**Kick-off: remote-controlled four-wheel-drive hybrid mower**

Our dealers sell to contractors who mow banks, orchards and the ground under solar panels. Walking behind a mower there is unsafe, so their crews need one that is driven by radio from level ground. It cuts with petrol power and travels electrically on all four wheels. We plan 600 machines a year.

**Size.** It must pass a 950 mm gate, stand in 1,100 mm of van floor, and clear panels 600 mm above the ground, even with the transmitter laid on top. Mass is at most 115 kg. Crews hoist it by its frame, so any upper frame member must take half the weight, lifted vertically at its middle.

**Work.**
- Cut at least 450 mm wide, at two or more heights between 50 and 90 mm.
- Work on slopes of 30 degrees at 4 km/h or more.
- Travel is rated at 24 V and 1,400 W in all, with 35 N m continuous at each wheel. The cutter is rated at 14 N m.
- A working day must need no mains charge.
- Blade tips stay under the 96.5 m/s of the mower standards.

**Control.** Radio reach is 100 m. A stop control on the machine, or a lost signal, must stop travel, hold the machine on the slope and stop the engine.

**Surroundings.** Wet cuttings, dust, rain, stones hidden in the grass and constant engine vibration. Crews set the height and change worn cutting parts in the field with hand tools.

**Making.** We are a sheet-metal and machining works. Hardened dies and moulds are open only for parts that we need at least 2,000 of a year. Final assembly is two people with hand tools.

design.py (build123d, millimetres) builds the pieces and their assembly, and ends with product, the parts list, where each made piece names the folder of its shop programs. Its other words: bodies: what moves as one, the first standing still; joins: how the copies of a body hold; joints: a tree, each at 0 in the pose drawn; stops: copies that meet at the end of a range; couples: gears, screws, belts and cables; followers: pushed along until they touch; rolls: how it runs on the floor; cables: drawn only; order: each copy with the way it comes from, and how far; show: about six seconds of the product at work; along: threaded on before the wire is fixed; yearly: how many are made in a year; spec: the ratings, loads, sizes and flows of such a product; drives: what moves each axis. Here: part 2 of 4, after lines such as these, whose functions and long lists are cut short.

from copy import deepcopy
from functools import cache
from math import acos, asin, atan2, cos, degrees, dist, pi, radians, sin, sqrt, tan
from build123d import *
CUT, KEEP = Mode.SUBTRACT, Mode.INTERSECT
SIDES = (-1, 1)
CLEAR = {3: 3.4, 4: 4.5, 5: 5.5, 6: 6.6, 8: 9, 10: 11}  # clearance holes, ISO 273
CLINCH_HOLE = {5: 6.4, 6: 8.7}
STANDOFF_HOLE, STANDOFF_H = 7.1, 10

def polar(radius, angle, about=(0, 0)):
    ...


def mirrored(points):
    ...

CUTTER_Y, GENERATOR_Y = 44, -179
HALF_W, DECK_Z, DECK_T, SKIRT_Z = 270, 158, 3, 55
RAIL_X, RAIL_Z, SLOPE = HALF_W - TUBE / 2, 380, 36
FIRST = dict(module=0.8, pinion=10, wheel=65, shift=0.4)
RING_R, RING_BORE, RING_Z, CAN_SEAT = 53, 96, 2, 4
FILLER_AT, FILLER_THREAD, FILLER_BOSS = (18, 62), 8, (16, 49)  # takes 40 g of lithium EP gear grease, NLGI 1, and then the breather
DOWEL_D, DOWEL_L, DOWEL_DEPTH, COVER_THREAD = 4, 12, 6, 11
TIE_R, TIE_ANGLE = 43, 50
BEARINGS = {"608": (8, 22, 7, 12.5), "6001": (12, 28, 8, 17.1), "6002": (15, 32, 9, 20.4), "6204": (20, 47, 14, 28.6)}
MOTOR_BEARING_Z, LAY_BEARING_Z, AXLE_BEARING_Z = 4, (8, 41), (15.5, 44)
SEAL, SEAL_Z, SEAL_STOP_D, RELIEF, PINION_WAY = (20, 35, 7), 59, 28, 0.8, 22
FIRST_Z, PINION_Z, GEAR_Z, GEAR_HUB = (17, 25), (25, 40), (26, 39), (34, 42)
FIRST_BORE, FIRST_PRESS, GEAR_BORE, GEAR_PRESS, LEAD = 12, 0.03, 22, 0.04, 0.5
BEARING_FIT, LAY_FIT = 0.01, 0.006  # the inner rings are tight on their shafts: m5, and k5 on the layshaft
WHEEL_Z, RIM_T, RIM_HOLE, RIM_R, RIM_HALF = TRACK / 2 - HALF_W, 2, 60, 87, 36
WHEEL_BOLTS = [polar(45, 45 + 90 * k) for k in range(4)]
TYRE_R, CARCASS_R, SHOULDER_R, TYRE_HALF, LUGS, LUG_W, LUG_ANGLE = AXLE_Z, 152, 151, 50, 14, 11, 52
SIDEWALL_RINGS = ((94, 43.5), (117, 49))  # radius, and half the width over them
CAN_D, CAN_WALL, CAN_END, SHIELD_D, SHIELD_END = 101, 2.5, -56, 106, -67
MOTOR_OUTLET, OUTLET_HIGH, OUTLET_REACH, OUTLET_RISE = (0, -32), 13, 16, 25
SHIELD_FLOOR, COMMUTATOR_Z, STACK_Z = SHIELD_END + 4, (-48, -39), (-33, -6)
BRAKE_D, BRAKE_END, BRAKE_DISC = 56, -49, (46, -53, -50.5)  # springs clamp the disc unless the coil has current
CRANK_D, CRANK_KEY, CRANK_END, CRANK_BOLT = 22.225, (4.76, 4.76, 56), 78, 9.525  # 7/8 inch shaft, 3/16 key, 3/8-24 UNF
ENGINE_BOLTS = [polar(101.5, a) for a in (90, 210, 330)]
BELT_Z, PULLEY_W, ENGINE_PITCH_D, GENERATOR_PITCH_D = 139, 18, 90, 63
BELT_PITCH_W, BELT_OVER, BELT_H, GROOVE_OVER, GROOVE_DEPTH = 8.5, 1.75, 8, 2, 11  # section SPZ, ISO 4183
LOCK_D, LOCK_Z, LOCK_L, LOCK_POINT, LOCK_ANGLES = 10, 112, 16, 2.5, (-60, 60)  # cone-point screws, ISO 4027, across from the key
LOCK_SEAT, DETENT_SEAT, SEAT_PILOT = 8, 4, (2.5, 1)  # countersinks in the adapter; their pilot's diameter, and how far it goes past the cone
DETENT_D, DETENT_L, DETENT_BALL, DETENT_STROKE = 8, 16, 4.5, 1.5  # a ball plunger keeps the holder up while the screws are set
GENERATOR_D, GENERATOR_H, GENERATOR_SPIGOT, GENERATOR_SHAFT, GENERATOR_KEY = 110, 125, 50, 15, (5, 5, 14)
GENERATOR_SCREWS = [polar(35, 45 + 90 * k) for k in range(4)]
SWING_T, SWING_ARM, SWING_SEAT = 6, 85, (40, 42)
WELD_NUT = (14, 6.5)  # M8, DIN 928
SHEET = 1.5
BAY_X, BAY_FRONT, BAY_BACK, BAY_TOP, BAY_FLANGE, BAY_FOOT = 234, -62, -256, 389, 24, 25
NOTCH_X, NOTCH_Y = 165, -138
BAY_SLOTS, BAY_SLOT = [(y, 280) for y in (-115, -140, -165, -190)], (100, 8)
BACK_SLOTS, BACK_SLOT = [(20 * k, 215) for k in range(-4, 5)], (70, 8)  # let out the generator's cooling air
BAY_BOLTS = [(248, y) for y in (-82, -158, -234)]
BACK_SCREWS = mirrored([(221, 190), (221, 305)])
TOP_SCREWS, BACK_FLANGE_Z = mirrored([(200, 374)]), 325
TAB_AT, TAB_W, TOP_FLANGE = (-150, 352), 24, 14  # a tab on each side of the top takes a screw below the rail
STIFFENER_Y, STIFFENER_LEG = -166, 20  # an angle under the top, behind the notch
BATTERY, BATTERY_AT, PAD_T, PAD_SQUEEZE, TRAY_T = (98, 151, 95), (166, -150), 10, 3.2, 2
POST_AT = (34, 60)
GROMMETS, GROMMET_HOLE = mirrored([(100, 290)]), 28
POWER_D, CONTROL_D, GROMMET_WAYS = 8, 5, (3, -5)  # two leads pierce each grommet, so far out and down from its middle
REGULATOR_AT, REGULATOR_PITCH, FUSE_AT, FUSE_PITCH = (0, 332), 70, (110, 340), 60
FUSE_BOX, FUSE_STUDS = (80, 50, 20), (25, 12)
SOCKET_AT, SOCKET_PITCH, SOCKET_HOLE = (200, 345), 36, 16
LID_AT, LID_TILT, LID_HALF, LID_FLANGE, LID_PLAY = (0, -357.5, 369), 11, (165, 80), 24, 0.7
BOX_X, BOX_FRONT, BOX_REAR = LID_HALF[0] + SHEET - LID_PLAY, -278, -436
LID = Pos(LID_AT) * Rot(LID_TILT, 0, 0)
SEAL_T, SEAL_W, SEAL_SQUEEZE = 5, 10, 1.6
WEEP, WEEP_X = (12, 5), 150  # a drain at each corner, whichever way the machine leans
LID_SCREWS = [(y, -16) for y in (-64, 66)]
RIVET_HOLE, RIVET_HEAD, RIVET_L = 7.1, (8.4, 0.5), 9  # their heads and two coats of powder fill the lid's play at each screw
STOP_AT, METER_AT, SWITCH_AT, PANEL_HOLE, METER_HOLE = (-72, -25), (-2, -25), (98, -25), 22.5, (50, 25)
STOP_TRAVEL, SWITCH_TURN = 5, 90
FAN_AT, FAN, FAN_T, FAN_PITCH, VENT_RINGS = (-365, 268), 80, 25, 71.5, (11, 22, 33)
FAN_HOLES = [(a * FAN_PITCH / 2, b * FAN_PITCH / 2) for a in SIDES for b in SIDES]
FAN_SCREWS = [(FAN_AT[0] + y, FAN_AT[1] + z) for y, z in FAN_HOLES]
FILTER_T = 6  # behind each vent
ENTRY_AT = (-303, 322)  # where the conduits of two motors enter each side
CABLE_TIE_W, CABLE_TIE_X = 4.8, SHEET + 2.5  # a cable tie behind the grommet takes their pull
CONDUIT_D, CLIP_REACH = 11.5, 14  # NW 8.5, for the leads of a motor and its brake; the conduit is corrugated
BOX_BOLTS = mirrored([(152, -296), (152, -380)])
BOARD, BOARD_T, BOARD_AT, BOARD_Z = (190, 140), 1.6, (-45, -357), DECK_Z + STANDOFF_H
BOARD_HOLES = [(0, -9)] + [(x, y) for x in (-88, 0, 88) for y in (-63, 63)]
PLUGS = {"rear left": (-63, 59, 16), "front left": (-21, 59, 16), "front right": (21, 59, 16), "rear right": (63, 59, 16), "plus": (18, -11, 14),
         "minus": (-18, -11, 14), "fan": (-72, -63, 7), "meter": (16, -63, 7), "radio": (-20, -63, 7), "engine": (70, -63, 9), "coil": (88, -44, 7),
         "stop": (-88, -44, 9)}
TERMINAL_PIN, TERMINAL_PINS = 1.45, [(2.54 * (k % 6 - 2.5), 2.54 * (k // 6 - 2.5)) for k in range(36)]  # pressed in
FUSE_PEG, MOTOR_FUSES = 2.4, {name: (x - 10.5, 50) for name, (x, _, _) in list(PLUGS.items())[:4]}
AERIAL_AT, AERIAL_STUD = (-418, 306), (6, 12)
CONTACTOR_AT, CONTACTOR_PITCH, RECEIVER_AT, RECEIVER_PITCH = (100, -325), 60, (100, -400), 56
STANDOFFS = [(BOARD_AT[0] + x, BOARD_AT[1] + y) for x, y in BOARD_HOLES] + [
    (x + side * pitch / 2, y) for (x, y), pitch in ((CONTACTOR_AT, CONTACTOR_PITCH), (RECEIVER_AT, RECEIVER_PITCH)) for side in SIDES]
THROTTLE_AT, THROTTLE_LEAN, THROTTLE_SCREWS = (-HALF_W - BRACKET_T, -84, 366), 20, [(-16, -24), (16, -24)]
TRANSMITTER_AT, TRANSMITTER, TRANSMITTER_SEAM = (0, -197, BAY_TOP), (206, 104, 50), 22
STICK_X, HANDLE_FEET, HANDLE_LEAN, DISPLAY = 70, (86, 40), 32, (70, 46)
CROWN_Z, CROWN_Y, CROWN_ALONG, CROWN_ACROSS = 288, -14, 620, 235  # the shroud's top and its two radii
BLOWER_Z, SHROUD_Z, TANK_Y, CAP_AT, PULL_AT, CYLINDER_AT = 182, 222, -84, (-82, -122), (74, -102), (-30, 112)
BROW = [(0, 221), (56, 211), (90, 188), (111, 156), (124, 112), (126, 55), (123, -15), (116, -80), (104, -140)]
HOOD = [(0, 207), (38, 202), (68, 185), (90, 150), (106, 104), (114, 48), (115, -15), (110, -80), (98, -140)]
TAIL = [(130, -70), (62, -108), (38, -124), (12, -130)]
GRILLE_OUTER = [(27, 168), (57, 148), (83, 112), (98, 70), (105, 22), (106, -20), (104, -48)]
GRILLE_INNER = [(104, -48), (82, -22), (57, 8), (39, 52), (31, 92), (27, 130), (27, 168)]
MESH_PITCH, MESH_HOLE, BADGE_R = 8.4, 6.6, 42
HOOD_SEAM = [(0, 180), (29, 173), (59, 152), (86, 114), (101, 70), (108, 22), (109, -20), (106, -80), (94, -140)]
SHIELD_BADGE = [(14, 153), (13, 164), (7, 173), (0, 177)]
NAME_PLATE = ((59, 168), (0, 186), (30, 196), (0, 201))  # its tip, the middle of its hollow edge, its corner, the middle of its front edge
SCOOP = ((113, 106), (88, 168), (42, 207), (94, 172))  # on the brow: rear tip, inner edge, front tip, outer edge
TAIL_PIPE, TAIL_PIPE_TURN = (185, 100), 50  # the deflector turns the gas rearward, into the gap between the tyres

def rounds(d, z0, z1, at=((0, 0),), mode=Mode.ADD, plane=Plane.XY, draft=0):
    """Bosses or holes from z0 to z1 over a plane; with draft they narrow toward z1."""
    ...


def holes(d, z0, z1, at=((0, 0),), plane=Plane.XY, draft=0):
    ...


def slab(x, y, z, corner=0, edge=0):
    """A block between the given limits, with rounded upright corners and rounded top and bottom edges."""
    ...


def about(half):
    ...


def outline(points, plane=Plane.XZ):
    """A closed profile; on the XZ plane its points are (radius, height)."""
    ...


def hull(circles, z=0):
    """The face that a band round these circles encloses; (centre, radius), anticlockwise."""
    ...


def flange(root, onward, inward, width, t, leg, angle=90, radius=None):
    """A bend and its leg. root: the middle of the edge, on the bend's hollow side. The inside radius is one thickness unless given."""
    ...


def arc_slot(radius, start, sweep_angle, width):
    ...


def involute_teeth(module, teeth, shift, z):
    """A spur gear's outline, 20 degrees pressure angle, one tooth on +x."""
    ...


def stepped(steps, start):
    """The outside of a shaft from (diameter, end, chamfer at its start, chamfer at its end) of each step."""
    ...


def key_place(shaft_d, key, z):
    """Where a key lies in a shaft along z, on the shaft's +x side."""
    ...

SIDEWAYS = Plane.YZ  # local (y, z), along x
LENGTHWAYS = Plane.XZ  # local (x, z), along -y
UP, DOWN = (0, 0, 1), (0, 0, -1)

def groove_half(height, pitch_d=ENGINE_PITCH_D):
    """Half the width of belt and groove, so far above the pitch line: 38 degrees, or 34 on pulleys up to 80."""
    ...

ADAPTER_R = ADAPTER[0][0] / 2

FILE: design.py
def make_right_cover_side():
    t, low, high, rear = SHEET, DECK_Z + 2 * SHEET, BAY_TOP - 2 * SHEET, BAY_BACK + 3 * SHEET
    with BuildPart() as side:
        add(slab((BAY_X - t, BAY_X), (rear, BAY_FRONT), (low, high)))
        add(flange((BAY_X, (rear + 1 + BAY_FRONT) / 2, low), DOWN, (1, 0, 0), BAY_FRONT - rear - 1, t, BAY_FOOT - t))
        add(flange((BAY_X - t, rear, (low + 1 + BACK_FLANGE_Z) / 2), (0, -1, 0), (-1, 0, 0), BACK_FLANGE_Z - low - 1, t, BAY_FLANGE - 2 * t))
        with BuildSketch(SIDEWAYS.offset(BAY_X)):
            with Locations(*BAY_SLOTS):
                SlotOverall(*BAY_SLOT, rotation=90)
        extrude(amount=-t, mode=CUT)
        holes(CLEAR[6], DECK_Z, DECK_Z + t, BAY_BOLTS)
        holes(CLINCH_HOLE[5], -BAY_BACK - 2 * t, -BAY_BACK, [p for p in BACK_SCREWS if p[0] > 0], LENGTHWAYS)
        holes(CLINCH_HOLE[5], BAY_X - t, BAY_X, [TAB_AT], SIDEWAYS)
    return side.part


def make_left_cover_side():
    with BuildPart() as side:
        add(mirror(make_right_cover_side(), Plane.YZ, mode=Mode.PRIVATE))
    return side.part


def pair(at, pitch):
    return [(at[0] + side * pitch / 2, at[1]) for side in SIDES]


def make_cover_back():
    """Flat, in (x, z) of the machine."""
    with BuildPart() as back:
        add(slab(about(BAY_X - 0.5), (DECK_Z, BAY_TOP - 2 * SHEET), (0, SHEET), corner=2))
        holes(CLEAR[5], 0, SHEET, BACK_SCREWS + pair(REGULATOR_AT, REGULATOR_PITCH) + pair(FUSE_AT, FUSE_PITCH))
        holes(CLINCH_HOLE[5], 0, SHEET, TOP_SCREWS)
        holes(GROMMET_HOLE, 0, SHEET, GROMMETS)
        holes(SOCKET_HOLE, 0, SHEET, [SOCKET_AT])
        holes(CLEAR[3], 0, SHEET, pair(SOCKET_AT, SOCKET_PITCH))
        with BuildSketch():
            with Locations(*BACK_SLOTS):
                SlotOverall(*BACK_SLOT, rotation=90)
        extrude(amount=SHEET, mode=CUT)
    return back.part


def make_cover_top():
    t, under, flat, rear = SHEET, BAY_TOP - SHEET, BAY_X - SHEET, BAY_BACK + SHEET
    notch_r = (NOTCH_X**2 + (BAY_FRONT - NOTCH_Y) ** 2) / (2 * (BAY_FRONT - NOTCH_Y))
    with BuildPart() as top:
        add(slab(about(flat), (rear, BAY_FRONT), (under, BAY_TOP)))
        holes(2 * notch_r, under, BAY_TOP, [(0, NOTCH_Y + notch_r)])
        fillet([e for e in top.edges().filter_by(Axis.Z) if abs(abs(e.center().X) - NOTCH_X) < 1], 20)
        add(flange((0, rear, under), (0, -1, 0), DOWN, 2 * flat - 1, t, BAY_FLANGE - t))
        for side in SIDES:
            add(flange((side * flat, (rear + 0.5 + BAY_FRONT) / 2, under), (side, 0, 0), DOWN, BAY_FRONT - rear - 0.5, t, TOP_FLANGE))
            tab = hull([(TAB_AT, TAB_W / 2), ((TAB_AT[0], under - t - TOP_FLANGE), TAB_W / 2)])
            extrude(SIDEWAYS.offset(side * BAY_X) * tab, t, (side, 0, 0))
        holes(CLEAR[5], -HALF_W, HALF_W, [TAB_AT], SIDEWAYS)
        holes(CLEAR[5], -BAY_BACK, -BAY_BACK + t, TOP_SCREWS, LENGTHWAYS)
    return top.part


def make_cover_stiffener():
    """Its upper face lies on z = 0."""
    t, half = SHEET, BAY_X - 8
    with BuildPart() as angle:
        add(slab(about(half), (0, STIFFENER_LEG), (-t, 0)))
        add(flange((0, 0, -t), (0, -1, 0), DOWN, 2 * half, t, STIFFENER_LEG - 2 * t))
    return angle.part


# ---------------------------------------------------------------- control box
RIM_PLANE = Plane(LID).offset(-SHEET - SEAL_T + SEAL_SQUEEZE)


def rim_height(y):
    return RIM_PLANE.origin.Z + (y - RIM_PLANE.origin.Y) * tan(radians(LID_TILT))


def lid_screws():
    return [tuple((LID * Pos(0, y, z)).position)[1:] for y, z in LID_SCREWS]


def make_box_shell():
    t, flat, floor = SHEET, BOX_X - 2 * SHEET, DECK_Z + SHEET
    span = (BOX_REAR + t, BOX_FRONT - t)
    with BuildPart() as shell:
        add(slab(about(flat), span, (DECK_Z, floor)))
        for side in SIDES:
            add(flange((side * flat, sum(span) / 2, floor), (side, 0, 0), UP, span[1] - span[0], t, BAY_TOP - DECK_Z))
        split(bisect_by=RIM_PLANE, keep=Keep.BOTTOM)
        # The fan draws in on the left; the air leaves by the same pattern on the right
        vent = Plane((0, *FAN_AT), (0, 1, 0), (1, 0, 0))
        for r in VENT_RINGS:
            web = degrees(10 / r)
            for k in range(3):
                extrude(vent * arc_slot(r, 90 + 120 * k + web / 2, 120 - web, 6), BOX_X, both=True, mode=CUT)
        holes(CLEAR[4], -BOX_X, BOX_X, FAN_SCREWS, SIDEWAYS)
        holes(GROMMET_HOLE, -BOX_X, BOX_X, [ENTRY_AT], SIDEWAYS)
        holes(CLEAR[AERIAL_STUD[0]], 0, BOX_X, [AERIAL_AT], SIDEWAYS)
        holes(RIVET_HOLE, -BOX_X, BOX_X, lid_screws(), SIDEWAYS)
        holes(CLINCH_HOLE[6], DECK_Z, floor, BOX_BOLTS)
        holes(STANDOFF_HOLE, DECK_Z, floor, STANDOFFS)
    return shell.part


def box_end(y):
    with BuildPart() as end:
        add(slab(about(BOX_X), (DECK_Z, rim_height(y)), (0, SHEET), corner=2 * SHEET))
        for side in SIDES:
            add(Pos(side * WEEP_X, DECK_Z) * slab(about(WEEP[0] / 2), about(WEEP[1]), (0, SHEET), corner=2), mode=CUT)
    return end.part


def make_box_front():
    with BuildPart() as front:
        add(box_end(BOX_FRONT - SHEET))
        holes(GROMMET_HOLE, 0, SHEET, GROMMETS)
    return front.part


def make_box_rear():
    with BuildPart() as rear:
        add(box_end(BOX_REAR))
    return rear.part


def make_box_lid():
    """Its top face lies on z = 0; the end flanges hang plumb when it is fitted."""
    t, (x, y) = SHEET, LID_HALF
    with BuildPart() as lid:
        add(slab(about(x), about(y), (-t, 0)))
        for side in SIDES:
            add(flange((side * x, 0, -t), (side, 0, 0), DOWN, 2 * y - 1, t, LID_FLANGE))
            add(flange((0, side * y, -t), (0, side, 0), DOWN, 2 * x - 1, t, LID_FLANGE - 6, 90 + side * LID_TILT))
        holes(PANEL_HOLE, -t, 0, [STOP_AT, SWITCH_AT])
        add(Pos(METER_AT) * slab(about(METER_HOLE[0] / 2), about(METER_HOLE[1] / 2), (-t, 0), corner=1), mode=CUT)
        holes(CLEAR[5], -x - 2 * t, x + 2 * t, LID_SCREWS, SIDEWAYS)
    return lid.part


def make_lid_seal():
    x, y = LID_HALF[0] + 1, LID_HALF[1] + 0.7
    with BuildPart() as seal:
        add(slab(about(x), about(y), (0, SEAL_T), corner=2))
        add(slab(about(x - SEAL_W), about(y - SEAL_W), (0, SEAL_T), corner=3), mode=CUT)
    return seal.part


def make_driver_board():
    with BuildPart() as board:
        add(slab(about(BOARD[0] / 2), about(BOARD[1] / 2), (0, BOARD_T)))
        holes(4.3, 0, BOARD_T, BOARD_HOLES)
        holes(TERMINAL_PIN, 0, BOARD_T, [(PLUGS[pole][0] + x, PLUGS[pole][1] + y) for pole in ("plus", "minus") for x, y in TERMINAL_PINS])
        holes(FUSE_PEG, 0, BOARD_T, MOTOR_FUSES.values())
    return board.part


# ---------------------------------------------------------------- bought: engine
def plan(side_curve, z, inset=0):
    """The shroud's outline from the curve of its right side."""
    shrink = lambda x, y: (x * (1 - inset / 120), 45 + (y - 45) * (1 - inset / 170), z)
    curve = [shrink(-x, y) for x, y in side_curve[:0:-1]] + [shrink(x, y) for x, y in side_curve]
    return Face(Wire([Edge.make_spline(curve), Edge.make_line(curve[-1], curve[0])]))


def behind_tail(forward=0):
    points = [(x, y + forward) for x, y in TAIL]
    return Solid.extrude(outline([(-x, y) for x, y in points] + points[::-1] + [(130, -150), (-130, -150)], Plane.XY.offset(SHROUD_Z - 1)), (0, 0, 80))


def crown(below):
    """All that lies so far under the shroud's top, which curves both along and across."""
    def section(y):
        top, half = CROWN_Z - below - (y - CROWN_Y) ** 2 / (2 * CROWN_ALONG), 140
        drop = half**2 / (2 * CROWN_ACROSS)
        arch = Edge.make_bezier((-half, y, top - drop), (0, y, top + drop), (half, y, top - drop))
        return Wire([arch, *Wire.make_polygon([arch @ 1, (half, y, 150), (-half, y, 150), arch @ 0], close=False).edges()])

    return Solid.make_loft([section(y) for y in (-160, 45, 250)])


def crowned(face, below, edge=0):
    with BuildPart() as part:
        extrude(face, 80, UP)
        add(crown(below), mode=KEEP)
        if edge:
            fillet(part.faces().sort_by(Axis.Z)[-1].edges().sort_by(SortBy.LENGTH)[-1], edge)
    return part.part


def grille_window(side, z):
    return Face(Wire([Edge.make_spline([(side * x, y, z) for x, y in curve]) for curve in (GRILLE_OUTER, GRILLE_INNER)]))


def make_engine_shroud():
    roof, notches = SHROUD_Z + 28, (((CAP_AT[0] + 2, CAP_AT[1] + 8), 94), ((PULL_AT[0] + 11, PULL_AT[1] + 8), 68))
    recess = lambda face, depth: add(Solid.extrude(Pos(0, 0, SHROUD_Z + 10) * face, (0, 0, 70)) - crown(depth), mode=CUT)
    with BuildPart() as room:
        add(crowned(plan(HOOD, SHROUD_Z - 1, 5), 6))
        add(behind_tail(4), mode=CUT)
        for at, d in notches:
            holes(d + 6, SHROUD_Z - 2, CROWN_Z, [at])
    with BuildPart() as shroud:
        add(crowned(plan(BROW, SHROUD_Z), 4.5, 5))
        add(crowned(plan(HOOD, SHROUD_Z + 5), 0, 3))
        add(behind_tail(), mode=CUT)
        for at, d in notches:
            holes(d, SHROUD_Z - 2, CROWN_Z + 1, [at])
        # Channel along the spine with the hood's screw, the hood's seam, name plate, scoops and shield
        recess(outline([(-9, 58), (9, 58), (9, 152), (-9, 152)], Plane.XY), 3)
        recess(outline([(-13, -140), (13, -140), (13, -48), (-13, -48)], Plane.XY), 3)
        rounds(7, CROWN_Z - 14, CROWN_Z - 10, [(0, -120)])
        recess((plan(HOOD_SEAM, 0) - plan(HOOD_SEAM, 0, 1.2)).face(), 1)
        tip, hollow, corner, front = NAME_PLATE
        left = lambda point: (-point[0], point[1])
        recess(Face(Wire([Edge.make_three_point_arc(left(tip), hollow, tip), Edge.make_line(tip, corner),
                          Edge.make_three_point_arc(corner, front, left(corner)), Edge.make_line(left(corner), left(tip))])), 1)
        for rear, inner, ahead, outer in (SCOOP, [left(point) for point in SCOOP]):
            recess(Face(Wire([Edge.make_three_point_arc(rear, inner, ahead), Edge.make_three_point_arc(ahead, outer, rear)])), 7)
        shield = outline(SHIELD_BADGE + [left(point) for point in SHIELD_BADGE[-2::-1]], Plane.XY.offset(SHROUD_Z + 10))
        add(Solid.extrude(shield, (0, 0, 70)) & crown(-1.2))
        add(room.part, mode=CUT)
        for side in SIDES:
            extrude(grille_window(side, roof), 50, UP, mode=CUT)
        with BuildSketch(Plane.XY.offset(roof)):
            with Locations(*[(0, y) for y in (70, 89, 108, 127, 144)]):
                Rectangle(13, 9)
            with Locations(*[(0, y) for y in (-57, -74, -91, -108)]):
                Rectangle(22, 10)
            for r in (51, 60):
                add([arc_slot(r, start, 54, 4.5) for start in (193, 293)])
            for r, span in ((62, 17), (72, 11), (82, 7)):
                first = degrees(16 / r)
                add([arc_slot(r, 90 + first, span, 4.5), arc_slot(r, 90 - first - span, span, 4.5)])
        extrude(amount=50, mode=CUT)
        rounds(2 * BADGE_R, CROWN_Z - 8, CROWN_Z + 1)
    return shroud.part


@cache
def make_right_grille():
    window, row = grille_window(1, SHROUD_Z), MESH_PITCH * cos(radians(30))
    cells = [(24 + i * row, -50 + (j + i % 2 / 2) * MESH_PITCH, SHROUD_Z) for i in range(13) for j in range(27)]
    cells = [c for c in cells if window.is_inside(c) and window.outer_wire().distance_to(c) > MESH_HOLE * 0.62]
    mesh = [Wire.make_polygon([(*polar(MESH_HOLE / sqrt(3), 60 * k, c), SHROUD_Z) for k in range(6)]) for c in cells]
    with BuildPart() as grille:
        extrude(Face(window.outer_wire(), mesh), 80, UP)
        add(crown(1.5) - crown(4), mode=KEEP)
    return grille.part


def make_left_grille():
    with BuildPart() as grille:
        add(mirror(make_right_grille(), Plane.YZ, mode=Mode.PRIVATE))
    return grille.part


def make_blower_housing():
    """Round the flywheel, with the recoil starter's drum on top."""
    with BuildPart() as housing:
        loft([plan(BROW, BLOWER_Z, 22), plan(BROW, SHROUD_Z - 14, 17), plan(BROW, SHROUD_Z, 5)], ruled=True)
        split(bisect_by=Plane((0, TANK_Y, 0), z_dir=(0, 1, 0)))
        holes(162, BLOWER_Z, SHROUD_Z)
        add(slab((-70, 40), (40, 170), (BLOWER_Z, SHROUD_Z - 4), corner=20), mode=CUT)
        with BuildSketch(Plane.XY.offset(SHROUD_Z - 2)):
            Circle(82)
            with PolarLocations(66, 12):
                Rectangle(18, 20, mode=CUT)
        extrude(amount=2)
        rounds(104, SHROUD_Z, SHROUD_Z + 40, draft=5)
    return housing.part


EARTH_STUD = (240, 42, 92)  # angle, height, and the radius of its tip


def make_engine_block():
    x, z = CYLINDER_AT
    with BuildPart() as block:
        rounds(186, 0, 14)
        rounds(30, 0, 22, ENGINE_BOLTS)
        rounds(56, -8, 0)
        rounds(164, 14, BLOWER_Z)
        rounds(172, 58, 68)  # the sump's joint
        rounds(14, 48, 80, [polar(86, a) for a in (0, 35, 145, 180, 225, 315)])
        rounds(80, -50, -150, [(x, z)], plane=LENGTHWAYS)
        for y in range(88, 176, 9):
            add(Plane((x, y, z), (1, 0, 0), (0, 1, 0)) * slab(about(50), about(52), (0, 3), corner=14))
        add(slab((x - 42, x + 42), (146, 190), (z - 44, z + 44), corner=6))
        rounds(30, x, 66, [(165, z - 10)], plane=SIDEWAYS)  # exhaust port
        rounds(26, -84, x, [(160, z + 10)], plane=SIDEWAYS)  # inlet port
        rounds(10, 78, EARTH_STUD[2], [(0, EARTH_STUD[1])], plane=SIDEWAYS.rotated((0, 0, EARTH_STUD[0])))
        holes(144, 24, BLOWER_Z - 20)
        holes(30, -8, BLOWER_Z)
        holes(8, 0, 18, ENGINE_BOLTS)
    return block.part


CRANK_KEY_Z = BELT_Z + PULLEY_W / 2 - 2 - CRANK_KEY[2] / 2


def make_crankshaft():
    """With its webs, flywheel and fan."""
    shoulder, end = BELT_Z + PULLEY_W / 2 - DECK_Z, CRANK_END - DECK_Z
    with BuildPart() as crank:
        revolve(outline([(0, end), *stepped([(CRANK_D - 0.03, shoulder, 1, 0), (29.9, 86, 0, 0)], end), (0, 86)]), Axis.Z)
        for z in (86, 124):
            extrude(hull([((0, -12), 40), ((0, 29), 21)], z), 14, UP)
        rounds(30, 100, 124, [(0, 29)])
        rounds(29.9, 138, BLOWER_Z + 2)
        rounds(152, BLOWER_Z + 2, BLOWER_Z + 18)
        with BuildSketch(Plane.XY.offset(BLOWER_Z + 18)):
            with PolarLocations(58, 14):
                Rectangle(32, 2.5, rotation=20)
        extrude(amount=17)
        add(key_place(CRANK_D, CRANK_KEY, CRANK_KEY_Z - DECK_Z) * make_key(*CRANK_KEY), mode=CUT)
        holes(CRANK_BOLT, end, end + 30)
    return crank.part


def make_valve_cover():
    x, z = CYLINDER_AT
    with BuildPart() as cover:
        with BuildSketch(Plane((x, 190, z), (1, 0, 0), (0, 1, 0))):
            RectangleRounded(88, 92, 9)
        extrude(amount=3)
        with BuildSketch(cover.faces().sort_by(Axis.Y)[-1]):
            RectangleRounded(68, 68, 14)
        extrude(amount=22, taper=10)
        fillet(cover.faces().sort_by(Axis.Y)[-1].edges(), 5)
        with BuildSketch(Plane((x, 193, z), (1, 0, 0), (0, 1, 0))):
            with GridLocations(73, 77, 2, 2):
                RegularPolygon(5.5, 6)
        extrude(amount=5)
        add(Plane((x, 215, z), (1, 0, 0), (0, 1, 0)) * slab(about(11), about(7), (0, 1), corner=3))
    return cover.part


def make_silencer():
    """The box inside its slotted heat guard."""
    x, y, z = (66, 164), (76, 210), (48, 142)
    with BuildPart() as silencer:
        add(slab(x, y, z, corner=10, edge=6))
        add(slab((x[0] + 2, x[1] - 2), (y[0] + 2, y[1] - 2), (z[0] + 2, z[1] - 2), corner=8, edge=4), mode=CUT)
        with BuildSketch(Plane.XY.offset(z[1] - 3)):
            with Locations(((x[0] + x[1]) / 2, (y[0] + y[1]) / 2)):
                with GridLocations(19, 1, 4, 1):
                    SlotOverall(110, 9, rotation=90)
        extrude(amount=4, mode=CUT)
        with BuildSketch(LENGTHWAYS.offset(-y[1] - 1)):
            with Locations(((x[0] + x[1]) / 2, (z[0] + z[1]) / 2)):
                with GridLocations(19, 40, 4, 2):
                    SlotOverall(30, 9, rotation=90)
        extrude(amount=4, mode=CUT)
        add(slab((x[0] + 1, x[1] - 9), (y[0] + 10, y[1] - 10), (z[0] + 9, z[1] - 9), corner=8))
        add(slab((x[0] + 12, x[1] + 1), (y[0] - 1, y[1] + 1), (93, 97), corner=11))  # the guard's seam
        knee = (x[1] + 8, TAIL_PIPE[0])
        with BuildLine(Plane.XY.offset(TAIL_PIPE[1])) as pipe:
            FilletPolyline((x[1] - 20, knee[1]), knee, polar(14, -TAIL_PIPE_TURN, knee), radius=13)
        for d, mode in ((22, Mode.ADD), (18, CUT)):
            sweep(Face(Wire.make_circle(d / 2, Plane(pipe.line @ 0, z_dir=pipe.line % 0))), pipe.line, mode=mode)
    return silencer.part


def make_air_cleaner():
    y, z = (94, 226), (54, BLOWER_Z)
    side = Plane((0, 0, 0), (0, 1, 0), (1, 0, 0))
    with BuildPart() as cleaner:
        add(slab((-146, -96), (y[0] + 4, y[1] - 6), (z[0] + 26, z[1]), corner=5))
        with BuildSketch(side.offset(-146)) as lid:
            Polygon((y[0], z[1] + 2), (y[0], z[0] + 26), (y[0] + 20, z[0]), (y[1] - 8, z[0]), (y[1], z[1] + 2), align=None)
            fillet(vertices(), 9)
        extrude(amount=-36)
        fillet(cleaner.faces().sort_by(Axis.X)[0].edges(), 8)
        extrude(offset(lid.sketch, 2, mode=Mode.PRIVATE), 2, both=True)  # the lid's seam, and its two catches with their finger wells
        for at in (128, 190):
            add(slab((-138, -122), (at - 11, at + 11), (z[1] - 4, z[1]), corner=4), mode=CUT)
            add(slab((-156, -138), (at - 13, at + 13), (z[1], z[1] + 7), corner=2, edge=1))
    return cleaner.part


def make_carburettor():
    """With its float bowl, and the governor plate that takes the throttle cable."""
    z = CYLINDER_AT[1] + 10
    with BuildPart() as carburettor:
        add(slab((-96, -84), (60, 178), (z - 18, z + 18)))
        add(slab((-116, -88), (56, 90), (z - 18, z + 20), corner=6))
        rounds(36, z - 52, z - 18, [(-102, 72)])
        add(slab((-150, -130), (-4, 60), (z + 2, z + 4), corner=5))
        add(slab((-136, -100), (52, 60), (z + 2, z + 4)))
        add(slab((-146, -130), (16, 52), (z + 4, z + 16), corner=2))
        add(slab((-143, -133), (20, 48), (z + 8, z + 16)), mode=CUT)
        add(slab((-164, -146), (-12, 2), (z - 2, z + 10), corner=2))
        rounds(9, z + 4, z + 20, [(-138, 26), (-138, 42)])
        rounds(4, -164, -146, [(38, z + 8)], plane=SIDEWAYS)
        rounds(10, -168, -160, [(38, z + 8)], plane=SIDEWAYS)
        add(slab((-139.5, -136.5), (40, 92), (z + 20, z + 22)))
    return carburettor.part


STARTER_AT = polar(114, 202)


def make_starter():
    """Starter motor with its solenoid."""
    with BuildPart() as starter:
        rounds(56, 30, 112, [STARTER_AT])
        fillet(starter.edges().filter_by(GeomType.CIRCLE), 4)
        add(Rot(0, 0, 202) * slab((82, 114), about(10), (90, 110)))
        rounds(26, 112, 134, [STARTER_AT])
        rounds(6, 134, 142, [STARTER_AT])
    return starter.part


def make_fuel_tank():
    with BuildPart() as tank:
        add(slab((-114, 84), (-154, TANK_Y), (142, SHROUD_Z), corner=24, edge=8))
        rounds(44, SHROUD_Z - 10, SHROUD_Z + 30, [CAP_AT])
    return tank.part


def make_fuel_cap():
    with BuildPart() as cap:
        rounds(55, 0, 28)
        fillet(cap.edges().sort_by(Axis.Z)[-1], 8)
        holes(8, 0, 21, [polar(29.5, 30 * k) for k in range(12)])
        rounds(36, 28, 29)
        holes(32, 28, 29)
    return cap.part


def make_pull_handle():
    with BuildPart() as handle:
        with BuildSketch(Plane.XY.offset(SHROUD_Z)):
            Ellipse(9, 8)
        with BuildSketch(Plane.XY.offset(SHROUD_Z + 30)):
            Ellipse(11, 9)
        with BuildSketch(Plane.XY.offset(SHROUD_Z + 52)):
            Ellipse(22, 10)
        loft()
        add(slab((-24, 28), about(10.5), (SHROUD_Z + 48, SHROUD_Z + 66), corner=10, edge=7))
    return handle.part


def make_spark_plug_cap():
    with BuildPart() as cap:
        rounds(20, 0, 34)
        fillet(cap.edges().sort_by(Axis.Z)[-1], 5)
        rounds(12, 0, -26, [(0, 24)], plane=LENGTHWAYS)
    return cap.part


def make_dipstick():
    with BuildPart() as stick:
        rounds(24, 14, 108)
        rounds(32, 108, 120)
        add(slab(about(3), about(14), (120, 138), corner=2))
    return stick.part


# ---------------------------------------------------------------- bought: motors, wheels, generator
def make_motor_stator():
    """Steel can with four ferrite magnets; the tie bolts pass between them."""
    bore = CAN_D / 2 - CAN_WALL
    with BuildPart() as stator:
        rounds(CAN_D, CAN_END, CAN_SEAT)
        holes(2 * bore, CAN_END, CAN_SEAT)
        for k in range(4):
            magnet = outline([(39, STACK_Z[0] - 2), (bore, STACK_Z[0] - 2), (bore, STACK_Z[1] + 2), (39, STACK_Z[1] + 2)])
            revolve(Rot(0, 0, TIE_ANGLE + 10 + 90 * k) * magnet, Axis.Z, 70)
    return stator.part


def make_end_shield():
    """Ribbed, with the brush holders."""
    with BuildPart() as shield:
        rounds(SHIELD_D, SHIELD_END, CAN_END)
        chamfer(shield.edges().sort_by(Axis.Z)[0], 2)
        groove = SHIELD_D / 2 - 0.8
        revolve(outline([(groove, CAN_END - 5), (SHIELD_D, CAN_END - 5), (SHIELD_D, CAN_END - 4), (groove, CAN_END - 4)]), Axis.Z, mode=CUT)
        holes(CAN_D - 2 * CAN_WALL - 4, SHIELD_FLOOR, CAN_END)
        rounds(30, SHIELD_END - 6, SHIELD_FLOOR)
        for k in range(12):
            rib = outline([(14, SHIELD_END), (49, SHIELD_END), (14, SHIELD_END - 5)], LENGTHWAYS.offset(-1))
            add(Rot(0, 0, TIE_ANGLE + 15 + 30 * k) * Solid.extrude(rib, (0, -2, 0)))
        for k in range(4):
            add(Rot(0, 0, TIE_ANGLE + 45 + 90 * k) * slab((14.05, 38), about(5), (COMMUTATOR_Z[0], COMMUTATOR_Z[1] - 1)))
            add(Rot(0, 0, TIE_ANGLE + 45 + 90 * k) * slab((BRAKE_D / 2 + 2, 38), about(5), (SHIELD_FLOOR, COMMUTATOR_Z[0])))
        rounds(16, SHIELD_END - 5, SHIELD_END, [MOTOR_OUTLET])
        holes(8.05, SHIELD_END - 2, CAN_END)
        holes(CLEAR[5], SHIELD_END, CAN_END, [polar(TIE_R, TIE_ANGLE + a) for a in (0, 180)])
    return shield.part


def make_motor_brake():
    """Coil, springs and pressure plate, screwed to the end shield; the disc runs between them and the back plate."""
    disc, low, high = BRAKE_DISC
    with BuildPart() as brake:
        rounds(BRAKE_D, SHIELD_FLOOR, BRAKE_END)
        holes(disc + 2, low - 0.1, high + 0.1)
        holes(18, SHIELD_FLOOR, BRAKE_END)
    return brake.part


def make_motor_outlet():
    """Swivelling elbow for the motor's lead, which leaves along +x."""
    with BuildPart() as outlet:
        rounds(15, SHIELD_END - OUTLET_HIGH - 7, SHIELD_END - 5)
        fillet(outlet.edges().sort_by(Axis.Z)[0], 3)
        rounds(13, 0, OUTLET_REACH, [(0, SHIELD_END - OUTLET_HIGH)], plane=SIDEWAYS)
    return outlet.part


def make_armature():
    """Shaft, brake disc, commutator, windings and laminations, with the first pinion cut on its end."""
    shaft = BEARINGS["6001"][0] + BEARING_FIT
    steps = [(8, BRAKE_DISC[1], 0.5, 0), (BRAKE_DISC[0], BRAKE_DISC[2], 0, 0), (14, COMMUTATOR_Z[0], 0, 0), (28, COMMUTATOR_Z[1], 0, 0),
             (62, STACK_Z[0], 3, 0), (76, STACK_Z[1], 0, 0), (62, 1, 0, 3), (15, MOTOR_BEARING_Z, 0, 0), (shaft, FIRST_Z[0] - 1.5, 0, 0.5)]
    profile = stepped(steps, SHIELD_END - 1)
    with BuildPart() as armature:
        revolve(outline([(0, profile[0][1]), *profile, (0, profile[-1][1])]), Axis.Z)
        extrude(involute_teeth(FIRST["module"], FIRST["pinion"], FIRST["shift"], profile[-1][1]), FIRST_Z[1] - profile[-1][1], UP)
    return armature.part


def make_rim():
    """Two pressed halves, bolted together, with the tube's valve."""
    half = [(RIM_HOLE / 2, 0), (72, 0), (74, 4), (78, 28), (80, RIM_HALF - 5), (RIM_R - 2, RIM_HALF - 3), (RIM_R, RIM_HALF - 2)]
    dish = [(RIM_R - 0.5, RIM_HALF), (RIM_R - 3, RIM_HALF - 0.5), (78.5, RIM_HALF - 3), (76, 29), (72, 5), (70, RIM_T), (RIM_HOLE / 2, RIM_T)]
    with BuildPart() as rim:
        for side in SIDES:
            revolve(outline([(r, side * z) for r, z in half + dish]), Axis.Z)
        holes(CLEAR[10], -RIM_T, RIM_T, WHEEL_BOLTS)
        with BuildSketch():
            with PolarLocations(62.5, 4):
                RegularPolygon(7.4, 6, rotation=30)
        extrude(amount=RIM_T + 6, both=True)
        add(Solid.make_cylinder(4, 24, Plane((*polar(73, 22), 12), z_dir=(*polar(-1, 22), 1))))
    return rim.part


def make_tyre():
    """Tractor tread; on top of the wheel the chevrons point along +x."""
    def section(bead, widest, shoulder, crown_r):
        walls = [Edge.make_three_point_arc(*[(r, 0, side * z) for r, z in (bead, widest, shoulder)]) for side in SIDES]
        top = Edge.make_three_point_arc((shoulder[0], 0, -shoulder[1]), (crown_r, 0, 0), (shoulder[0], 0, shoulder[1]))
        return Face(Wire([*walls, top, Edge.make_line((bead[0], 0, -bead[1]), (bead[0], 0, bead[1]))]))

    carcass = section((80.5, RIM_HALF - 7), (116, 48), (CARCASS_R - 16, 42), CARCASS_R)
    chamber = [(76, 18), (100, 38), (120, 42), (133, 35), (CARCASS_R - 8, 12)]
    air = outline(chamber + [(r, -z) for r, z in chamber[::-1]])
    root = [(SHOULDER_R, TYRE_HALF), (130, TYRE_HALF - 1), (123, 44), (134, 38), (CARCASS_R - 6, 18)]
    tread = [Edge.make_three_point_arc((SHOULDER_R, 0, -TYRE_HALF), (TYRE_R, 0, 0), (SHOULDER_R, 0, TYRE_HALF)),
             *Wire.make_polygon([(r, 0, z) for r, z in root] + [(r, 0, -z) for r, z in root[::-1]], close=False).edges()]
    envelope = Solid.revolve(Face(Wire(tread)), 180, Axis.Z)
    lugs = []
    for side in SIDES:
        # Each bar runs from past the middle back to the shoulder, and widens toward its root
        with BuildPart() as bar:
            with Locations(Pos(-6, 112, side * 28) * Rot(0, -side * (180 - LUG_ANGLE), 0)):
                Wedge(94, TYRE_R - 111, LUG_W + 10, 5, 5, 89, LUG_W + 5, align=(Align.CENTER, Align.MIN, Align.CENTER))
            add(envelope, mode=KEEP)
        lugs += [Rot(0, 0, (k + (side + 1) / 4) * 360 / LUGS) * deepcopy(bar.solid()) for k in range(LUGS)]
    with BuildPart() as tyre:
        revolve(carcass, Axis.Z)
        # The mould's seam round the crown, and two rings on each sidewall
        revolve(outline([(CARCASS_R - 1, -1), (CARCASS_R + 1, -0.4), (CARCASS_R + 1, 0.4), (CARCASS_R - 1, 1)]), Axis.Z)
        for side in SIDES:
            for r, z in SIDEWALL_RINGS:
                revolve(outline([(r - 2.5, side * (z - 4)), (r - 1, side * z), (r + 1, side * z), (r + 2.5, side * (z - 4))]), Axis.Z)
        add(lugs)
        revolve(air, Axis.Z, mode=CUT)
    return tyre.part


GENERATOR_Z, GENERATOR_FAN = DECK_Z + SWING_T, (18, 32)

def make_generator():
    with BuildPart() as body:
        rounds(GENERATOR_D, 0, GENERATOR_H)
        chamfer(body.edges().filter_by(GeomType.CIRCLE), 3)
        with BuildSketch(Plane.XY.offset(16)):
            with PolarLocations(GENERATOR_D / 2, 24):
                Rectangle(10, 6)
        extrude(amount=GENERATOR_H - 32, mode=CUT)
        rounds(GENERATOR_SPIGOT, -4, 0)
        holes(72, 18, GENERATOR_H - 18)
        # Its fan draws air in at the top, through the windings, and throws it out between the fins
        holes(GENERATOR_D - 8, *GENERATOR_FAN)
        holes(12, GENERATOR_H - 18, GENERATOR_H, [polar(28, 45 * k) for k in range(8)])
        holes(20.1, -4, GENERATOR_H - 6)
        holes(6, 0, 14, GENERATOR_SCREWS)
    return body.part


GENERATOR_END = BELT_Z - PULLEY_W / 2 + 1 - GENERATOR_Z
CENTRE_HOLE = (GENERATOR_END, GENERATOR_END + 12.5)  # M5, DIN 332


def make_generator_rotor():
    shoulder = BELT_Z + PULLEY_W / 2 - GENERATOR_Z
    steps = [(GENERATOR_SHAFT - 0.03, shoulder, LEAD, 0), (20, 18, 0, 0), (26, GENERATOR_FAN[1] + 2, 0, 0),
             (70, GENERATOR_H - 22, 0, 0), (26, GENERATOR_H - 18.1, 0, 0), (20, GENERATOR_H - 7, 0, 0)]
    profile = stepped(steps, GENERATOR_END)
    with BuildPart() as rotor:
        revolve(outline([(0, profile[0][1]), *profile, (0, profile[-1][1])]), Axis.Z)
        rounds(GENERATOR_D - 14, GENERATOR_FAN[0] + 1, GENERATOR_FAN[0] + 2)
        with BuildSketch(Plane.XY.offset(GENERATOR_FAN[0] + 2)):
            with PolarLocations(37, 11):
                Rectangle(20, 1.5)
        extrude(amount=GENERATOR_FAN[1] - GENERATOR_FAN[0] - 3)
        add(key_place(GENERATOR_SHAFT, GENERATOR_KEY, BELT_Z + 1 - GENERATOR_Z) * make_key(*GENERATOR_KEY), mode=CUT)
        holes(5, *CENTRE_HOLE)
    return rotor.part


def make_belt():
    path = hull([((0, CUTTER_Y), ENGINE_PITCH_D / 2), ((0, GENERATOR_Y), GENERATOR_PITCH_D / 2)]).outer_wire()
    start = Plane(path @ 0, (path % 0).cross(Vector(UP)), path % 0)
    heights = ((BELT_OVER - BELT_H, -1), (BELT_OVER, -1), (BELT_OVER, 1), (BELT_OVER - BELT_H, 1))
    with BuildPart() as belt:
        sweep(outline([(h, side * groove_half(h)) for h, side in heights], start), path)
    return belt.part


# ---------------------------------------------------------------- bought: electrics and controls
def make_battery():
    w, l, h = BATTERY
    with BuildPart() as battery:
        add(slab(about(w / 2), about(l / 2), (0, h), corner=4, edge=1.5))
        rounds(12, h, h + 7, mirrored([POST_AT]))
    return battery.part


def make_regulator():
    with BuildPart() as regulator:
        add(slab(about(45), about(28), (0, 16), corner=5))
        with BuildSketch(Plane.XY.offset(16)):
            with GridLocations(9, 1, 9, 1):
                Rectangle(2.5, 52)
        extrude(amount=12)
        holes(5, 0, 12, pair((0, 0), REGULATOR_PITCH))
    return regulator.part


def make_fuse_box():
    """Three studs: from the battery, and behind the main fuse for contactor and starter."""
    (w, h, deep), (pitch, up) = FUSE_BOX, FUSE_STUDS
    with BuildPart() as box:
        add(slab(about(w / 2), about(h / 2), (0, deep), corner=4))
        rounds(10, deep, deep + 6, [(k * pitch, -up) for k in (-1, 0, 1)])
        holes(5, 0, 10, pair((0, 0), FUSE_PITCH))
    return box.part


def make_charging_socket():
    with BuildPart() as socket:
        add(slab(about(24), about(9), (0, 12), corner=4, edge=1))
        add(slab(about(12), about(7), (12, 16), corner=3, edge=1))
        rounds(SOCKET_HOLE - 1, -8, 0)
        holes(3, 0, 8, pair((0, 0), SOCKET_PITCH))
    return socket.part


def make_contactor():
    """Normally open, with two M8 studs."""
    with BuildPart() as contactor:
        add(slab(about(CONTACTOR_PITCH / 2 + 7), about(14), (0, 2), corner=7))
        rounds(44, 0, 48)
        add(slab(about(22), about(18), (48, 66), corner=5))
        rounds(8, 66, 78, mirrored([(12, 0)]))
        holes(CLEAR[4], 0, 2, pair((0, 0), CONTACTOR_PITCH))
    return contactor.part


def make_receiver():
    with BuildPart() as receiver:
        add(slab(about(RECEIVER_PITCH / 2 + 5), about(6), (0, 2), corner=4))
        add(slab(about(22), about(14), (0, 15), corner=3))
        holes(CLEAR[4], 0, 2, pair((0, 0), RECEIVER_PITCH))
    return receiver.part


def make_aerial():
    with BuildPart() as aerial:
        rounds(22, 0, 12, draft=8)
        fillet(aerial.edges().sort_by(Axis.Z)[-1], 4)
        rounds(AERIAL_STUD[0], -AERIAL_STUD[1], 0)
    return aerial.part


def make_fan():
    with BuildPart() as fan:
        add(slab(about(FAN / 2), about(FAN / 2), (0, FAN_T), corner=4))
        holes(FAN - 4, 0, FAN_T)
        rounds(32, 2, FAN_T)
        with BuildSketch(Plane.XY.offset(FAN_T - 2)):
            Rectangle(FAN - 2, 3)
            Rectangle(3, FAN - 2)
        extrude(amount=2)
        for k in range(7):
            add(Rot(0, 0, k * 360 / 7) * Pos(25, 0, 12) * Rot(40, 0, 0) * slab(about(11), about(10), about(0.6)))
        holes(CLEAR[4], 0, FAN_T, FAN_HOLES)
    return fan.part


def make_filter_frame():
    """Its grid holds the mat against the wall."""
    with BuildPart() as frame:
        add(slab(about(FAN / 2), about(FAN / 2), (0, FILTER_T), corner=4))
        holes(FAN - 4, 0, FILTER_T)
        with BuildSketch(Plane.XY.offset(FILTER_T - 1)):
            Rectangle(FAN - 2, 2)
            Rectangle(2, FAN - 2)
        extrude(amount=1)
        holes(CLEAR[4], 0, FILTER_T, FAN_HOLES)
    return frame.part


def make_filter_mat():
    with BuildPart() as mat:
        rounds(FAN - 4, 0, FILTER_T - 1)
    return mat.part


def make_stop_collar():
    """On a 22 mm neck (IEC 60947-5-1)."""
    with BuildPart() as collar:
        revolve(outline([(0, -14), (11, -14), (11, 0), (14.5, 0), (14.5, 9), (12, 10), (10.05, 10), (10.05, 1), (0, 1)]), Axis.Z)
    return collar.part


def make_stop_button():
    """Mushroom of 40, released."""
    with BuildPart() as button:
        revolve(outline([(0, 1 + STOP_TRAVEL), (10, 1 + STOP_TRAVEL), (10, 15.5), (20, 17), (20, 27), (6, 29), (0, 29)]), Axis.Z)
        fillet(button.edges().filter_by(GeomType.CIRCLE).sort_by(Axis.Z)[-2], 3)
    return button.part


def make_stop_disc():
    with BuildPart() as disc:
        rounds(60, 0, 1)
        holes(PANEL_HOLE, 0, 1)
    return disc.part


def make_switch_bezel():
    with BuildPart() as bezel:
        revolve(outline([(0, -14), (11, -14), (11, 0), (15, 0), (15, 9), (13.5, 11), (12, 11), (12, 9), (0, 9)]), Axis.Z)
    return bezel.part


def make_switch_knob():
    with BuildPart() as knob:
        rounds(23.6, 9, 13)
        add(slab((-11, 13), about(3.5), (12, 22), corner=3, edge=1))
    return knob.part


def make_contact_block():
    """With the ring nut that clamps its operator to the panel."""
    with BuildPart() as block:
        rounds(30, -10, 0)
        add(slab(about(15), about(20), (-46, -10), corner=2))
        holes(22, -15, 0)
    return block.part


def make_meter():
    x, y = METER_HOLE[0] / 2 - 0.1, METER_HOLE[1] / 2 - 0.1
    with BuildPart() as meter:
        add(slab(about(28), about(15.5), (0, 2), corner=1.5))
        add(slab(about(x), about(y), (-20, 0), corner=1))
        for side in SIDES:  # spring clips behind the panel
            extrude(outline([(side * x, -SHEET), (side * (x + 0.6), -SHEET), (side * x, -8)]), 4, both=True)
            add(Pos(side * (x - 1.8), 0) * slab(about(0.8), about(y + 1), (-20, -0.5)), mode=CUT)
        add(slab(about(18), (-4, 9), (1.4, 2)), mode=CUT)
        rounds(4.5, 2, 2.8, [(2, -9.5), (15, -9.5)])
    return meter.part


def make_meter_window():
    with BuildPart() as window:
        add(slab(about(18), (-4, 9), (1.4, 1.9)))
    return window.part


def closed_grommet():
    neck, lip = GROMMET_HOLE / 2, GROMMET_HOLE / 2 + 2
    revolve(outline([(0, -2.5), (lip - 1, -2.5), (lip, 0), (neck, 0), (neck, SHEET), (lip, SHEET), (lip - 1, SHEET + 2.5), (0, SHEET + 2.5)]), Axis.Z)


def make_grommet():
    """Pierced for a power lead and a control lead."""
    with BuildPart() as grommet:
        closed_grommet()
        for d, way in zip((POWER_D, CONTROL_D), GROMMET_WAYS):
            holes(d + 0.2, -2.5, SHEET + 2.5, [(way, -way)])
    return grommet.part


def make_conduit_grommet():
    """Slit, so that it closes round two conduits with their plugs on."""
    with BuildPart() as grommet:
        closed_grommet()
        holes(CONDUIT_D + 0.3, -2.5, SHEET + 2.5, pair((0, 0), CONDUIT_D + 0.2))
    return grommet.part


def make_cable_tie():
    """Drawn tight round two conduits, behind their grommet."""
    with BuildPart() as tie:
        with BuildSketch():
            SlotOverall(2 * CONDUIT_D + 3, CONDUIT_D + 2.8)
            with Locations((0, CONDUIT_D / 2 + 4)):
                Rectangle(7, 6)
            SlotOverall(2 * CONDUIT_D + 0.2, CONDUIT_D, mode=CUT)
        extrude(amount=CABLE_TIE_W)
    return tie.part


def clip_height(d):
    return d / 2 + 1.8


def make_clip(d):
    with BuildPart() as clip:
        add(slab((-7, CLIP_REACH), about(5), (0, 2)))
        rounds(2 * clip_height(d), -5, 5, [(CLIP_REACH, clip_height(d))], plane=LENGTHWAYS)
        holes(d + 0.6, -5, 5, [(CLIP_REACH, clip_height(d))], LENGTHWAYS)
        holes(CLEAR[5], 0, 2)
    return clip.part


def make_throttle_housing():
    """About the lever's pivot, on the bracket's face; it stands out along -x."""
    with BuildPart() as housing:
        add(slab((-23, 0), about(31), (24, 27), corner=4))
        add(slab((-2, 0), about(26), (-32, 24)))
        rounds(36, -6, -2, plane=SIDEWAYS)
        rounds(8, -13, -6, plane=SIDEWAYS)
        rounds(20, -15, -9, plane=SIDEWAYS)
        add(slab((-12, -2), (19, 30), (-16, -6)))  # stop for the cable's sheath
        add(slab((-9.5, -5.5), (-24, 7), (24, 27)), mode=CUT)
        holes(CLEAR[5], -2, 0, THROTTLE_SCREWS, SIDEWAYS)
    return housing.part


def make_throttle_lever():
    with BuildPart() as lever:
        extrude(SIDEWAYS.offset(-9) * hull([((0, 0), 13), ((0, 14), 4.5)]), 3, (1, 0, 0))
        add(slab((-9, -6), about(4), (0, 56)))
        holes(8.1, -9, -6, plane=SIDEWAYS)
    return lever.part


def make_throttle_knob():
    with BuildPart() as knob:
        rounds(35, -22, 22, [(0, 68)], plane=SIDEWAYS)
        fillet(knob.edges().filter_by(GeomType.CIRCLE), 15)
        add(slab((-9, -6), about(4), (0, 56)), mode=CUT)
    return knob.part


def transmitter_outline(z, inset=0):
    x, y = TRANSMITTER[0] / 2 - inset, TRANSMITTER[1] / 2 - inset
    with BuildSketch(Plane.XY.offset(z)) as sketch:
        with BuildLine():
            for side in SIDES:
                ThreePointArc((side * (x - 9), -y), (side * x, 0), (side * (x - 9), y))
                Line((9 - x, side * y), (x - 9, side * y))
        make_face()
        fillet(sketch.vertices(), 14)
    return sketch.sketch.face()


def make_transmitter_base():
    with BuildPart() as base:
        extrude(transmitter_outline(0, 1), TRANSMITTER_SEAM, UP)
        fillet(base.faces().sort_by(Axis.Z)[0].edges(), 9)
    return base.part


def make_transmitter_top():
    top = TRANSMITTER[2]
    with BuildPart() as shell:
        extrude(transmitter_outline(TRANSMITTER_SEAM), top - TRANSMITTER_SEAM, UP)
        fillet(shell.faces().sort_by(Axis.Z)[-1].edges(), 5)
        with BuildSketch(Plane.XY.offset(top)):
            with Locations(*mirrored([(STICK_X - 1, 0)])):
                RectangleRounded(59, 62, 18)
        extrude(amount=3, taper=35)
        rounds(17, top - 4, top + 2, mirrored([(HANDLE_FEET[0], side * HANDLE_FEET[1]) for side in SIDES]))
        holes(48, top - 14, top + 3, mirrored([(STICK_X, 0)]))
        add(slab(about(DISPLAY[0] / 2), about(DISPLAY[1] / 2), (top - 2, top), corner=4), mode=CUT)
    return shell.part


def make_transmitter_handle():
    """The right one; it leans outward."""
    y, high, bend = HANDLE_FEET[1], 53, 16
    lean = Plane((0, 0, 0), (0, 1, 0), (cos(radians(HANDLE_LEAN)), 0, -sin(radians(HANDLE_LEAN))))
    with BuildPart() as handle:
        with BuildLine(lean) as path:
            FilletPolyline((-y, -5), (-y, high), (y, high), (y, -5), radius=bend)
        with BuildSketch(Plane(path.line @ 0, z_dir=path.line % 0)):
            Circle(4.2)
        sweep()
        split(bisect_by=Plane.XY)
    return handle.part


def make_transmitter_gimbal():
    with BuildPart() as gimbal:
        rounds(48, -14, 0)
        add(slab(about(19), about(13), (-9, 0), corner=6), mode=CUT)
        rounds(4, -9, 12)
        rounds(9, 12, 24)
        chamfer(gimbal.edges().sort_by(Axis.Z)[-1], 1.5)
    return gimbal.part


def make_transmitter_cradle():
    """The dark rocker round each stick."""
    with BuildPart() as cradle:
        rounds(34, -19, 19, [(0, -16)], plane=SIDEWAYS)
        add(slab(about(19), about(13), (-9, 2), corner=6), mode=KEEP)
        add(slab(about(12), about(3), (-9, 2), corner=2), mode=CUT)
    return cradle.part


def make_transmitter_display():
    with BuildPart() as display:
        add(slab(about(DISPLAY[0] / 2), about(DISPLAY[1] / 2), (-2, 0.6), corner=4))
        add(slab(about(DISPLAY[0] / 2 - 7), about(DISPLAY[1] / 2 - 6), (0, 0.6), corner=1), mode=CUT)
    return display.part


def make_transmitter_toggles():
    with BuildPart() as toggles:
        with BuildSketch():
            SlotOverall(42, 13)
        extrude(amount=0.8)
        with BuildSketch():
            with GridLocations(14, 1, 3, 1):
                RegularPolygon(5, 6)
        extrude(amount=3.5)
        rounds(3, 3.5, 16, [(x, 0) for x in (-14, 0, 14)])
    return toggles.part


def make_transmitter_knob(d, high, flutes=0):
    with BuildPart() as knob:
        rounds(d, 0, high, draft=5)
        fillet(knob.edges().sort_by(Axis.Z)[-1], d / 7)
        if flutes:
            holes(d / 5, high / 4, high, [polar(d / 2, k * 360 / flutes) for k in range(flutes)])
    return knob.part


# ---------------------------------------------------------------- standard parts
HEXAGON = {4: (7, 2.8, 3.2), 5: (8, 3.5, 4.7), 6: (10, 4, 5.2), 8: (13, 5.3, 6.8), 10: (16, 6.4, 8.4), 12: (18, 7.5, 10.8),
           CRANK_BOLT: (14.3, 6, 0)}  # across flats, head, nut
LOCK_NUT_H = {4: 5, 5: 6.2, 6: 7, 12: 14.4}
WASHERS = {8: (8.4, 16, 1.6), 12: (13, 24, 2.5)}


def hexagon(flats, high):
    with BuildPart() as part:
        with BuildSketch():
            RegularPolygon(flats / 2, 6, major_radius=False)
        extrude(amount=high)
        edge = flats * 0.06
        revolve(outline([(0, 0), (flats / 2, 0), (flats * 0.6, 1.3 * edge), (flats * 0.6, high - 1.3 * edge), (flats / 2, high), (0, high)]), Axis.Z, mode=KEEP)
    return part.part


def shank(d, length):
    tip = min(0.6, 0.12 * d)
    revolve(outline([(0, 0), (d / 2, 0), (d / 2, tip - length), (d / 2 - tip, -length), (0, -length)]), Axis.Z)


def hex_socket(flats, top, depth):
    extrude(outline([polar(flats / sqrt(3), 60 * k) for k in range(6)], Plane.XY.offset(top)), depth, DOWN, mode=CUT)


def make_hex_bolt(d, length):
    with BuildPart() as bolt:
        add(hexagon(*HEXAGON[d][:2]))
        shank(d, length)
    return bolt.part


def make_cap_screw(d, length):
    head, key = {5: (8.5, 4), 6: (10, 5), 8: (13, 6)}[d]
    with BuildPart() as screw:
        rounds(head, 0, d)
        chamfer(screw.edges().sort_by(Axis.Z)[-1], d / 12)
        hex_socket(key, d, 0.55 * d)
        shank(d, length)
    return screw.part


def make_button_screw(d, length):
    with BuildPart() as screw:
        revolve(outline([(0, 0), (0.95 * d, 0), (0.95 * d, 0.08 * d), (0.75 * d, 0.36 * d), (0.38 * d, 0.55 * d), (0, 0.55 * d)]), Axis.Z)
        hex_socket(0.6 * d, 0.55 * d, 0.4 * d)
        shank(d, length)
    return screw.part


def make_pan_screw(d, length):
    head, high = {3: (5.6, 2.4), 4: (8, 3.1)}[d]
    with BuildPart() as screw:
        rounds(head, 0, high)
        fillet(screw.edges().sort_by(Axis.Z)[-1], high / 2)
        for angle in (0, 90):
            add(Rot(0, 0, angle) * slab(about(d / 2), about(d / 9), (high * 0.4, high)), mode=CUT)
        shank(d, length)
    return screw.part


def make_countersunk_screw(d, head, length):
    with BuildPart() as screw:
        rounds(head, 0, (d - head) / 2, draft=45)
        shank(d, length)
        hex_socket(2 * d / 3, 0, 0.36 * d)
    return screw.part


def make_height_screw():
    with BuildPart() as screw:
        rounds(LOCK_D, -LOCK_L, 0)
        chamfer(screw.edges().sort_by(Axis.Z)[0], (LOCK_D - LOCK_POINT) / 2)
        hex_socket(LOCK_D / 2, 0, 0.6 * LOCK_D)
    return screw.part


DETENT_AT, DETENT_FACE = ADAPTER_R - DETENT_SEAT / 2 + DETENT_BALL / sqrt(2), ADAPTER_R + 0.3  # the seated ball's centre, the body's face


def make_detent_body():
    """Its face lies on z = 0. The spring inside is not drawn"""
    r, seated = DETENT_BALL / 2, DETENT_AT - DETENT_FACE
    with BuildPart() as body:
        rounds(DETENT_D, 0, DETENT_L)
        chamfer(body.edges().filter_by(GeomType.CIRCLE), 0.6)
        revolve(outline([(0, 0), (r - 0.1, 0), (r + 0.03, 0.5), (r + 0.03, seated + r + DETENT_STROKE), (0, seated + r + DETENT_STROKE)]), Axis.Z, mode=CUT)
        hex_socket(DETENT_D / 2, DETENT_L, 4)
    return body.part


def make_detent_ball():
    with BuildPart() as ball:
        Sphere(DETENT_BALL / 2)
    return ball.part


def make_weld_nut():
    flats, high = WELD_NUT
    with BuildPart() as nut:
        add(slab(about(flats / 2), about(flats / 2), (0, high), corner=1.5))
        holes(8, 0, high)
    return nut.part


def make_breather():
    """With a sintered bronze cap."""
    with BuildPart() as plug:
        add(hexagon(12, 4))
        rounds(10, 4, 8, draft=15)
        shank(FILLER_THREAD, 7)
        holes(3, -7, 5)
    return plug.part


def make_nut(d, top=None):
    """With its locking collar."""
    flats, _, high = HEXAGON[d]
    with BuildPart() as nut:
        add(hexagon(flats, high))
        rounds(0.94 * flats, high, top or LOCK_NUT_H[d], draft=18)
        holes(d, 0, 2 * high)
    return nut.part


def make_ring(bore, outside, high):
    with BuildPart() as ring:
        rounds(outside, 0, high)
        holes(bore, 0, high)
    return ring.part


def make_clinch_nut(d):
    body, high = {5: (8.7, 2), 6: (11, 4)}[d]
    with BuildPart() as nut:
        rounds(body, 0, high)
        rounds(CLINCH_HOLE[d], -0.9, 0)
        holes(d, -0.9, high)
    return nut.part


def make_rivet_nut():
    """As it is set: its head on z = 0, and its shank bulged behind the sheet."""
    head, high = RIVET_HEAD
    with BuildPart() as nut:
        rounds(head, 0, high, draft=20)
        rounds(RIVET_HOLE, -RIVET_L, 0)
        rounds(head + 1, -SHEET - 1.2, -SHEET)
        holes(5, -RIVET_L, high)
        holes(5.6, -SHEET - 1.2, high)
    return nut.part


def make_dowel():
    with BuildPart() as dowel:
        rounds(DOWEL_D, 0, DOWEL_L)
        chamfer(dowel.edges().filter_by(GeomType.CIRCLE), 0.4)
    return dowel.part


def make_key(width, high, length):
    with BuildPart() as key:
        with BuildSketch():
            SlotOverall(length, width)
        extrude(amount=high)
    return key.part


def raceway(size, play=0):
    """From below to above; the balls, drawn as part of the outer ring, run in it"""
    _, _, width, race = BEARINGS[size]
    return [(race / 2 - deep + play, width / 2 + f * width) for deep, f in ((0, -0.2), (0.6, -0.1), (0.6, 0.1), (0, 0.2))]


def make_inner_ring(size):
    bore, _, width, race = BEARINGS[size]
    with BuildPart() as ring:
        revolve(outline([(bore / 2, 0), (race / 2, 0), *raceway(size), (race / 2, width), (bore / 2, width)]), Axis.Z)
    return ring.part


def make_outer_ring(size):
    """With balls and seals."""
    _, outside, width, race = BEARINGS[size]
    land = outside / 2 - 0.15 * (outside - BEARINGS[size][0])
    with BuildPart() as ring:
        revolve(outline([(race / 2 + 0.05, 0.3), (land, 0.3), (land, 0), (outside / 2, 0), (outside / 2, width), (land, width),
                         (land, width - 0.3), (race / 2 + 0.05, width - 0.3), *raceway(size, 0.05)[::-1]]), Axis.Z)
    return ring.part


def make_shaft_seal():
    bore, outside, width = SEAL
    with BuildPart() as seal:
        revolve(outline([(bore / 2, 1), (bore / 2 + 2, 0.5), (bore / 2 + 2.5, width - 2), (outside / 2 - 2, width - 2), (outside / 2 - 2, 0),
                         (outside / 2, 0), (outside / 2, width), (bore / 2 + 0.5, width), (bore / 2, width - 1)]), Axis.Z)
    return seal.part


# ---------------------------------------------------------------- where the pieces go
def facing(at, way):
    """A place whose +z points that way."""
    return Location(Plane(at, z_dir=way))


def along_rail(side, y, z, angle):
    """A tube that starts here and runs at that angle above +y, with its long side outward."""
    return Location(Plane((side * RAIL_X, y, z), (0, *polar(1, angle)), (1, 0, 0)))


def upright(y):
    """A flat piece drawn in (x, z), whose thickness runs from y toward the rear."""
    return Location(LENGTHWAYS.offset(-y))


def each(frames, places=((0, 0),), z=0, turn=(0, 0, 0)):
    return [frame * Pos(x, y, z) * Rot(*turn) for frame in frames for x, y in places]


FLIP, WORLD = (180, 0, 0), [Location()]
